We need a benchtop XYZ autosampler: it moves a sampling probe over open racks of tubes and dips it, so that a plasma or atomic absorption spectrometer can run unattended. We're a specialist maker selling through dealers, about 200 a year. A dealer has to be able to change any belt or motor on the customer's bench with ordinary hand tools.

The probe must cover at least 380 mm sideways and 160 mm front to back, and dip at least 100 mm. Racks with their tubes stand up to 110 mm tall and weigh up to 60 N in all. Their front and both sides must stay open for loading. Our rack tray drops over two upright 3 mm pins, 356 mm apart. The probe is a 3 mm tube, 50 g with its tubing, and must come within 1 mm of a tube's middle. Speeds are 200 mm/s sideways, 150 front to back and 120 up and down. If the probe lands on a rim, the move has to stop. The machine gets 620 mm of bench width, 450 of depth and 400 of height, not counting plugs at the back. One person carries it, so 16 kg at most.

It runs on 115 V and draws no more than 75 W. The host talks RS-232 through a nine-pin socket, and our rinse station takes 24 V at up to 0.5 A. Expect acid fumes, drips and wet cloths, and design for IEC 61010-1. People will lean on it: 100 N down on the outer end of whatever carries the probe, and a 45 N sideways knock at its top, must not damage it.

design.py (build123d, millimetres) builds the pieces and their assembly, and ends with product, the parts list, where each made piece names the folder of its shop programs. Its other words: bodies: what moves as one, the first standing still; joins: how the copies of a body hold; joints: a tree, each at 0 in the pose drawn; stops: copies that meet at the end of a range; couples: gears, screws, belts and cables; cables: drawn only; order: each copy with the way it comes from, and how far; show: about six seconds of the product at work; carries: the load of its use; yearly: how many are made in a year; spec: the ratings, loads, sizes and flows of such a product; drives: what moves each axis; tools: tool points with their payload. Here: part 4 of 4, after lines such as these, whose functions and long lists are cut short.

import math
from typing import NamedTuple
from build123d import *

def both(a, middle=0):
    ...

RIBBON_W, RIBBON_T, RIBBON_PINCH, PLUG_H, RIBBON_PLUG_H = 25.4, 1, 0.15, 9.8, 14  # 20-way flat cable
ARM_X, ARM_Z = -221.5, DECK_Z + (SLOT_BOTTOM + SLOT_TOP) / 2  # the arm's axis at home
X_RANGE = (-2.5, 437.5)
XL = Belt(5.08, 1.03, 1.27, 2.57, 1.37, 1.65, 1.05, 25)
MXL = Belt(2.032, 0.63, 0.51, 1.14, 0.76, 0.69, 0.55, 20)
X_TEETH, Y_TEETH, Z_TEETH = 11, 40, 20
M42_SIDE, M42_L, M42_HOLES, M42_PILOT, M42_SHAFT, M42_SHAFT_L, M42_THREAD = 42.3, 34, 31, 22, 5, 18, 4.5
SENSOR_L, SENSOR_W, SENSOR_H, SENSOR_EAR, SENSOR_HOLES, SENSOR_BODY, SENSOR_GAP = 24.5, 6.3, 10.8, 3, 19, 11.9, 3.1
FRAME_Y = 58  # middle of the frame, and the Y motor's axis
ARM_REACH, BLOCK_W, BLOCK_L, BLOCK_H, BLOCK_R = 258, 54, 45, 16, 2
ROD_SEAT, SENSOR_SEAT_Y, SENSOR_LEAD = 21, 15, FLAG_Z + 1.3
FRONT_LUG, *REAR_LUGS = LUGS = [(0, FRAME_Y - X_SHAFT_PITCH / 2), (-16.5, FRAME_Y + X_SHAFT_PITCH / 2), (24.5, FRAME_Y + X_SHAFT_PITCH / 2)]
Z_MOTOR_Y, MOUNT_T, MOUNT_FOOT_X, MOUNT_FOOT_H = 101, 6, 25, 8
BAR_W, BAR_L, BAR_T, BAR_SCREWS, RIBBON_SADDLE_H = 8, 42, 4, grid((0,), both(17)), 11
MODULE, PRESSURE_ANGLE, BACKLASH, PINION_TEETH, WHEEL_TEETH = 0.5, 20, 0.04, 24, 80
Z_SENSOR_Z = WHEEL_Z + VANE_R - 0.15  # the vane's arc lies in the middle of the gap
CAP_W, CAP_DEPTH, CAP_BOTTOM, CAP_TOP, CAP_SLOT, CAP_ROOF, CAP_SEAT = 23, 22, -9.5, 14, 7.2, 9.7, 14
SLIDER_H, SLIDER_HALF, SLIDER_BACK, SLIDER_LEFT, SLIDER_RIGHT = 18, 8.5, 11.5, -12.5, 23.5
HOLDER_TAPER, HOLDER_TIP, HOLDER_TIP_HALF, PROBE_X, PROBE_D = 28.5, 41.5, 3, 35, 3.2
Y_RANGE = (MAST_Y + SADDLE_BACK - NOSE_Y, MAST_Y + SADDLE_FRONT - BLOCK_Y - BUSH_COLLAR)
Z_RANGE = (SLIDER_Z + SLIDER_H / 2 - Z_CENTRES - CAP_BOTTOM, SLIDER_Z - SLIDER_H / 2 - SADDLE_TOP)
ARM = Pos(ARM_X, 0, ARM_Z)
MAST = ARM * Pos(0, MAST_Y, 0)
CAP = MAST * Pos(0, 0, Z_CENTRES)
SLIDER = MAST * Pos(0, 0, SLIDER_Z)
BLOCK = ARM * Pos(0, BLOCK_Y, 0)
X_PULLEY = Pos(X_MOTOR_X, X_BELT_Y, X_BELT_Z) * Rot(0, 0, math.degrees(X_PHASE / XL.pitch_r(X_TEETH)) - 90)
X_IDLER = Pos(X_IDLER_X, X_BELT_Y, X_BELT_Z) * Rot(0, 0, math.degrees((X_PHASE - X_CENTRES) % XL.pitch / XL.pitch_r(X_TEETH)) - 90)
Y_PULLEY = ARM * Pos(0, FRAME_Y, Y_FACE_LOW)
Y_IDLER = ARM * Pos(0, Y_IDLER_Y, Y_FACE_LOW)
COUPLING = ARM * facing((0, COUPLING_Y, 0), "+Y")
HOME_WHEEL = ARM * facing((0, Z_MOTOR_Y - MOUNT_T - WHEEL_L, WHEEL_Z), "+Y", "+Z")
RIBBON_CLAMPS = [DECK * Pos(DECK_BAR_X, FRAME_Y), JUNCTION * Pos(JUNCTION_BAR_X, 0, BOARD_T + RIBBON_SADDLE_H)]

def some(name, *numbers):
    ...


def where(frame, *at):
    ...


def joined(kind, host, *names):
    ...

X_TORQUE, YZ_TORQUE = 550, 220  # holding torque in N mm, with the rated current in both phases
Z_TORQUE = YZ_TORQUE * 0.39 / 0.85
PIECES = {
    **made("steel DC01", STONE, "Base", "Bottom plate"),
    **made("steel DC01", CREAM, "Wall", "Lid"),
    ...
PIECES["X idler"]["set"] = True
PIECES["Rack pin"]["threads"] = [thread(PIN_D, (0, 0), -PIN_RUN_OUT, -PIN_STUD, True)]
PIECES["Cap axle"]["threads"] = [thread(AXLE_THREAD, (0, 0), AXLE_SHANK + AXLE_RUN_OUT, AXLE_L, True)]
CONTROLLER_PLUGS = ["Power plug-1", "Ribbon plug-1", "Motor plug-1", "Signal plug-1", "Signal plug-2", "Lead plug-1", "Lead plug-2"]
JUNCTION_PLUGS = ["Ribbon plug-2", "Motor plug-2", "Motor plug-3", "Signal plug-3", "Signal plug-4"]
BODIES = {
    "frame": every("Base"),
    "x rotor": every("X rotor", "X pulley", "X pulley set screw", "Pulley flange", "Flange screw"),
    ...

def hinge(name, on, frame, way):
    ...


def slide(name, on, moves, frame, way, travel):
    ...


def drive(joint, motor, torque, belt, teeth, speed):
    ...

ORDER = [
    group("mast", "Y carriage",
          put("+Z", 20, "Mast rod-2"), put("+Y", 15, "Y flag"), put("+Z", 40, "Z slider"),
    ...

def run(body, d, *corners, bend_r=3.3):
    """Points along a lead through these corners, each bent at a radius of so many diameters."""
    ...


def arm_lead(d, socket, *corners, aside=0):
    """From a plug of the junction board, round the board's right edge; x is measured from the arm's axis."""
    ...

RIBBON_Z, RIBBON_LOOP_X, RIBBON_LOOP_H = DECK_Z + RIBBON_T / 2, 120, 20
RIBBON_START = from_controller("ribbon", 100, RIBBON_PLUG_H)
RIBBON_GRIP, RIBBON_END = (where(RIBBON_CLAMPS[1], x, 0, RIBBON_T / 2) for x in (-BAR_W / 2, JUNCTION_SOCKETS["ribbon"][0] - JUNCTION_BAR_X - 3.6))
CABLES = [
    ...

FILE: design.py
    {"d": RIBBON_T, "finish": "grey plastic",
     "through": run("frame", RIBBON_T, *RIBBON_START, *[(x, y, RIBBON_Z + RIBBON_LOOP_H) for x, y in ((RIBBON_START[0][0], 82), (RIBBON_START[0][0], FRAME_Y), (RIBBON_LOOP_X, FRAME_Y))],
                    (RIBBON_LOOP_X, FRAME_Y, RIBBON_Z), where(RIBBON_CLAMPS[0], -BAR_W / 2, 0, RIBBON_T / 2), bend_r=9)
     + [["frame", [RIBBON_GRIP[0], FRAME_Y, RIBBON_Z], [-1, 0, 0]], ["arm", RIBBON_GRIP, [1, 0, 0]], ["arm", RIBBON_END, [1, 0, 0]]]},
    *[arm_lead(2, "y motor", (39, 46, 101.6), (39, 46, 135), (M42_SIDE / 2 - pair, 46, 135), aside=pair) for pair in both(1)],
    *[arm_lead(2, "z motor", (39, 70, 101.6), (39, 70, 130), (30, 63.5, 155), (30, 63.5, 188), (34, 90, 188), (34, 124, 188), (M42_SIDE / 2 - pair, 124, 188), aside=pair) for pair in both(1)],
    arm_lead(2, "y sensor", (39, 53, 101.6), (39, 53, 130), (28, 52.5, 155), *[(x, y, ARM_Z + SENSOR_LEAD) for x, y in ((28, 52.5), (0, 45), (0, SENSOR_SEAT_Y))]),
    arm_lead(2, "z sensor", (39, 63, 101.6), (39, 61, 130), (27, 58, 155), (27, 58, 196),
             *[(x, Z_MOTOR_Y - MOUNT_T - 1.5, z) for x, z in ((27, 200), (27, ARM_Z + Z_SENSOR_Z), (SENSOR_W / 2, ARM_Z + Z_SENSOR_Z))]),
]

DIP = 110
product = {
    "name": "Benchtop XYZ autosampler",
    "yearly": 200,
    "pieces": PIECES,
    "bodies": BODIES,
    "joins": [*joined("press", "Base", "Base nut", "Base rear nut", "Deck clamp nut", "Earth stud-1"), *joined("snap", "Base", "Grommet"),
              *joined("glue", "Base", "Wall seal", *some("Cable clip", 1, 2, 3, 5)), *joined("glue", "Wall", "Wall seal", "Cable clip-4"),
              *joined("press", "Wall", "Wall foot nut", "Wall rear nut", "Rinse nut", "Earth stud-3"), *joined("snap", "Wall", "Lead bush"),
              *joined("glue", "Lid", "Name strip"), *joined("press", "Lid", "Earth stud-4"),
              *joined("press", "Rear panel", "Lid nut", "Inlet nut", "Controller standoff", "Supply stud", "Cover stud", *some("Earth stud", 2, 5)),
              *joined("press", "Inlet", "Cord connector"),
              *joined("press", "Inlet", "Receptacle"),  # pushed onto the tabs
              *joined("solder", "Controller", *CONTROLLER_PLUGS), *joined("solder", "Junction board", *JUNCTION_PLUGS),
              *joined("press", "End plate-1", "Buffer-1"), *joined("press", "End plate-2", "Buffer-2"),
              *joined("press", "X idler", "X idler bearing"), *joined("press", "Y idler", "Y idler bearing"), *joined("press", "Z pulley", "Z pulley bearing"),
              *joined("stake", "Idler flange", "X idler"), *joined("press", "Y pulley", "Y flange"),
              *[[f"Circlip-{k + 1}", f"Ball bushing-{k // 2 + 1}", "snap"] for k in range(2 * len(LUGS))],
              *joined("press", "Arm root", "Root dowel"), *joined("press", "End block", "Shaft bush"),
              *joined("glue", "Y carriage", "Mast rod", "Y flag"), *joined("glue", "Probe holder", "Holder dowel"),  # epoxy: the laminate would split under a press fit
              *joined("glue", "Mast cap", "Cap bearing")],  # retaining compound
    "joints": [slide("x", "frame", "arm", ARM, "+X", X_RANGE), slide("y", "arm", "mast", MAST, "-Y", Y_RANGE), slide("z", "mast", "slider", SLIDER, "-Z", Z_RANGE),
               hinge("x rotor", "frame", X_PULLEY, "+Z"), hinge("x idler", "frame", X_IDLER, "+Z"), hinge("y rotor", "arm", Y_PULLEY, "+Z"), hinge("y idler", "arm", Y_IDLER, "+Z"),
               hinge("z rotor", "arm", COUPLING, "-Y"), hinge("home wheel", "arm", HOME_WHEEL, "-Y"), hinge("z pulley", "mast", MAST, "-Y"), hinge("cap pulley", "mast", CAP, "-Y")],
    "stops": [{"joint": "x", "at": X_RANGE[0], "between": ["X carriage-1", "Buffer-1"]}, {"joint": "x", "at": X_RANGE[1], "between": ["X carriage-1", "Buffer-2"]},
              {"joint": "y", "at": round(Y_RANGE[0], 2), "between": ["Y carriage-1", "Arm root-1"]}, {"joint": "y", "at": round(Y_RANGE[1], 2), "between": ["Y carriage-1", "Shaft bush-1"]},
              {"joint": "z", "at": round(Z_RANGE[0], 2), "between": ["Z slider-1", "Mast cap-1"]}, {"joint": "z", "at": round(Z_RANGE[1], 2), "between": ["Z slider-1", "Y carriage-1"]}],
    "couples": [{"follows": "x rotor", "drive": "x", "ratio": 360 / (X_TEETH * XL.pitch), "between": ["X pulley-1", "X belt clamp-1"], "belt": "X belt-1"},
                {"follows": "x idler", "drive": "x rotor", "between": ["X idler-1", "X pulley-1"], "belt": "X belt-1"},
                {"follows": "y rotor", "drive": "y", "ratio": 360 / (Y_TEETH * MXL.pitch), "between": ["Y pulley-1", "Y belt clamp-1"], "belt": "Y belt-1"},
                {"follows": "y idler", "drive": "y rotor", "between": ["Y idler-1", "Y pulley-1"], "belt": "Y belt-1"},
                {"follows": "z pulley", "drive": "z", "ratio": -360 / (Z_TEETH * MXL.pitch), "between": ["Z pulley-1", "Z belt clamp-1"], "belt": "Z belt-1"},
                {"follows": "cap pulley", "drive": "z pulley", "between": ["Cap pulley-1", "Z pulley-1"], "belt": "Z belt-1"},
                {"follows": "z rotor", "drive": "z pulley", "ratio": 1, "between": ["Square shaft-1", "Z pulley-1"]},
                {"follows": "home wheel", "drive": "z rotor", "ratio": -PINION_TEETH / WHEEL_TEETH, "between": ["Home wheel-1", "Z coupling-1"]}],
    "drives": [drive("x", "X", X_TORQUE, XL, X_TEETH, 200), drive("y", "Y", YZ_TORQUE, MXL, Y_TEETH, 150), drive("z", "Z", Z_TORQUE, MXL, Z_TEETH, 120)],
    "tools": [{"on": "Probe holder-1", "at": where(SLIDER, PROBE_X, 0, -SLIDER_H / 2), "payload_kg": 0.05}],
    "carries": [{"on": ["Base-1"], "newtons": 60}],  # full racks on the deck
    "cables": CABLES,
    "order": ORDER,
    "show": [{"light": True, "seconds": 0.2}, {"move": {"x": 120, "y": 150}, "seconds": 1}, {"move": {"z": DIP}, "seconds": 0.95}, {"move": {"z": 0}, "seconds": 0.95},
             {"move": {"x": 400, "y": 40}, "seconds": 1.4}, {"move": {"z": DIP}, "seconds": 0.95}, {"move": {"z": 0}, "seconds": 0.95}, {"move": {"x": 0, "y": 0}, "seconds": 2}],
    "spec": {"size": [None, None, 355], "grams": 15000, "volts": 115, "watts": 75,
             # A hand that leans on the arm's tip, and a knock on the mast that makes the X motor slip
             "loads": [{"on": "End block-1", "newtons": 100, "way": [0, 0, -1], "at": where(BLOCK, 0, -BLOCK_L / 2, BLOCK_H / 2)},
                       {"on": "Mast cap-1", "newtons": 45, "way": [1, 0, 0], "at": where(CAP, -CAP_W / 2, 0, CAP_ROOF + 2)}]},
}
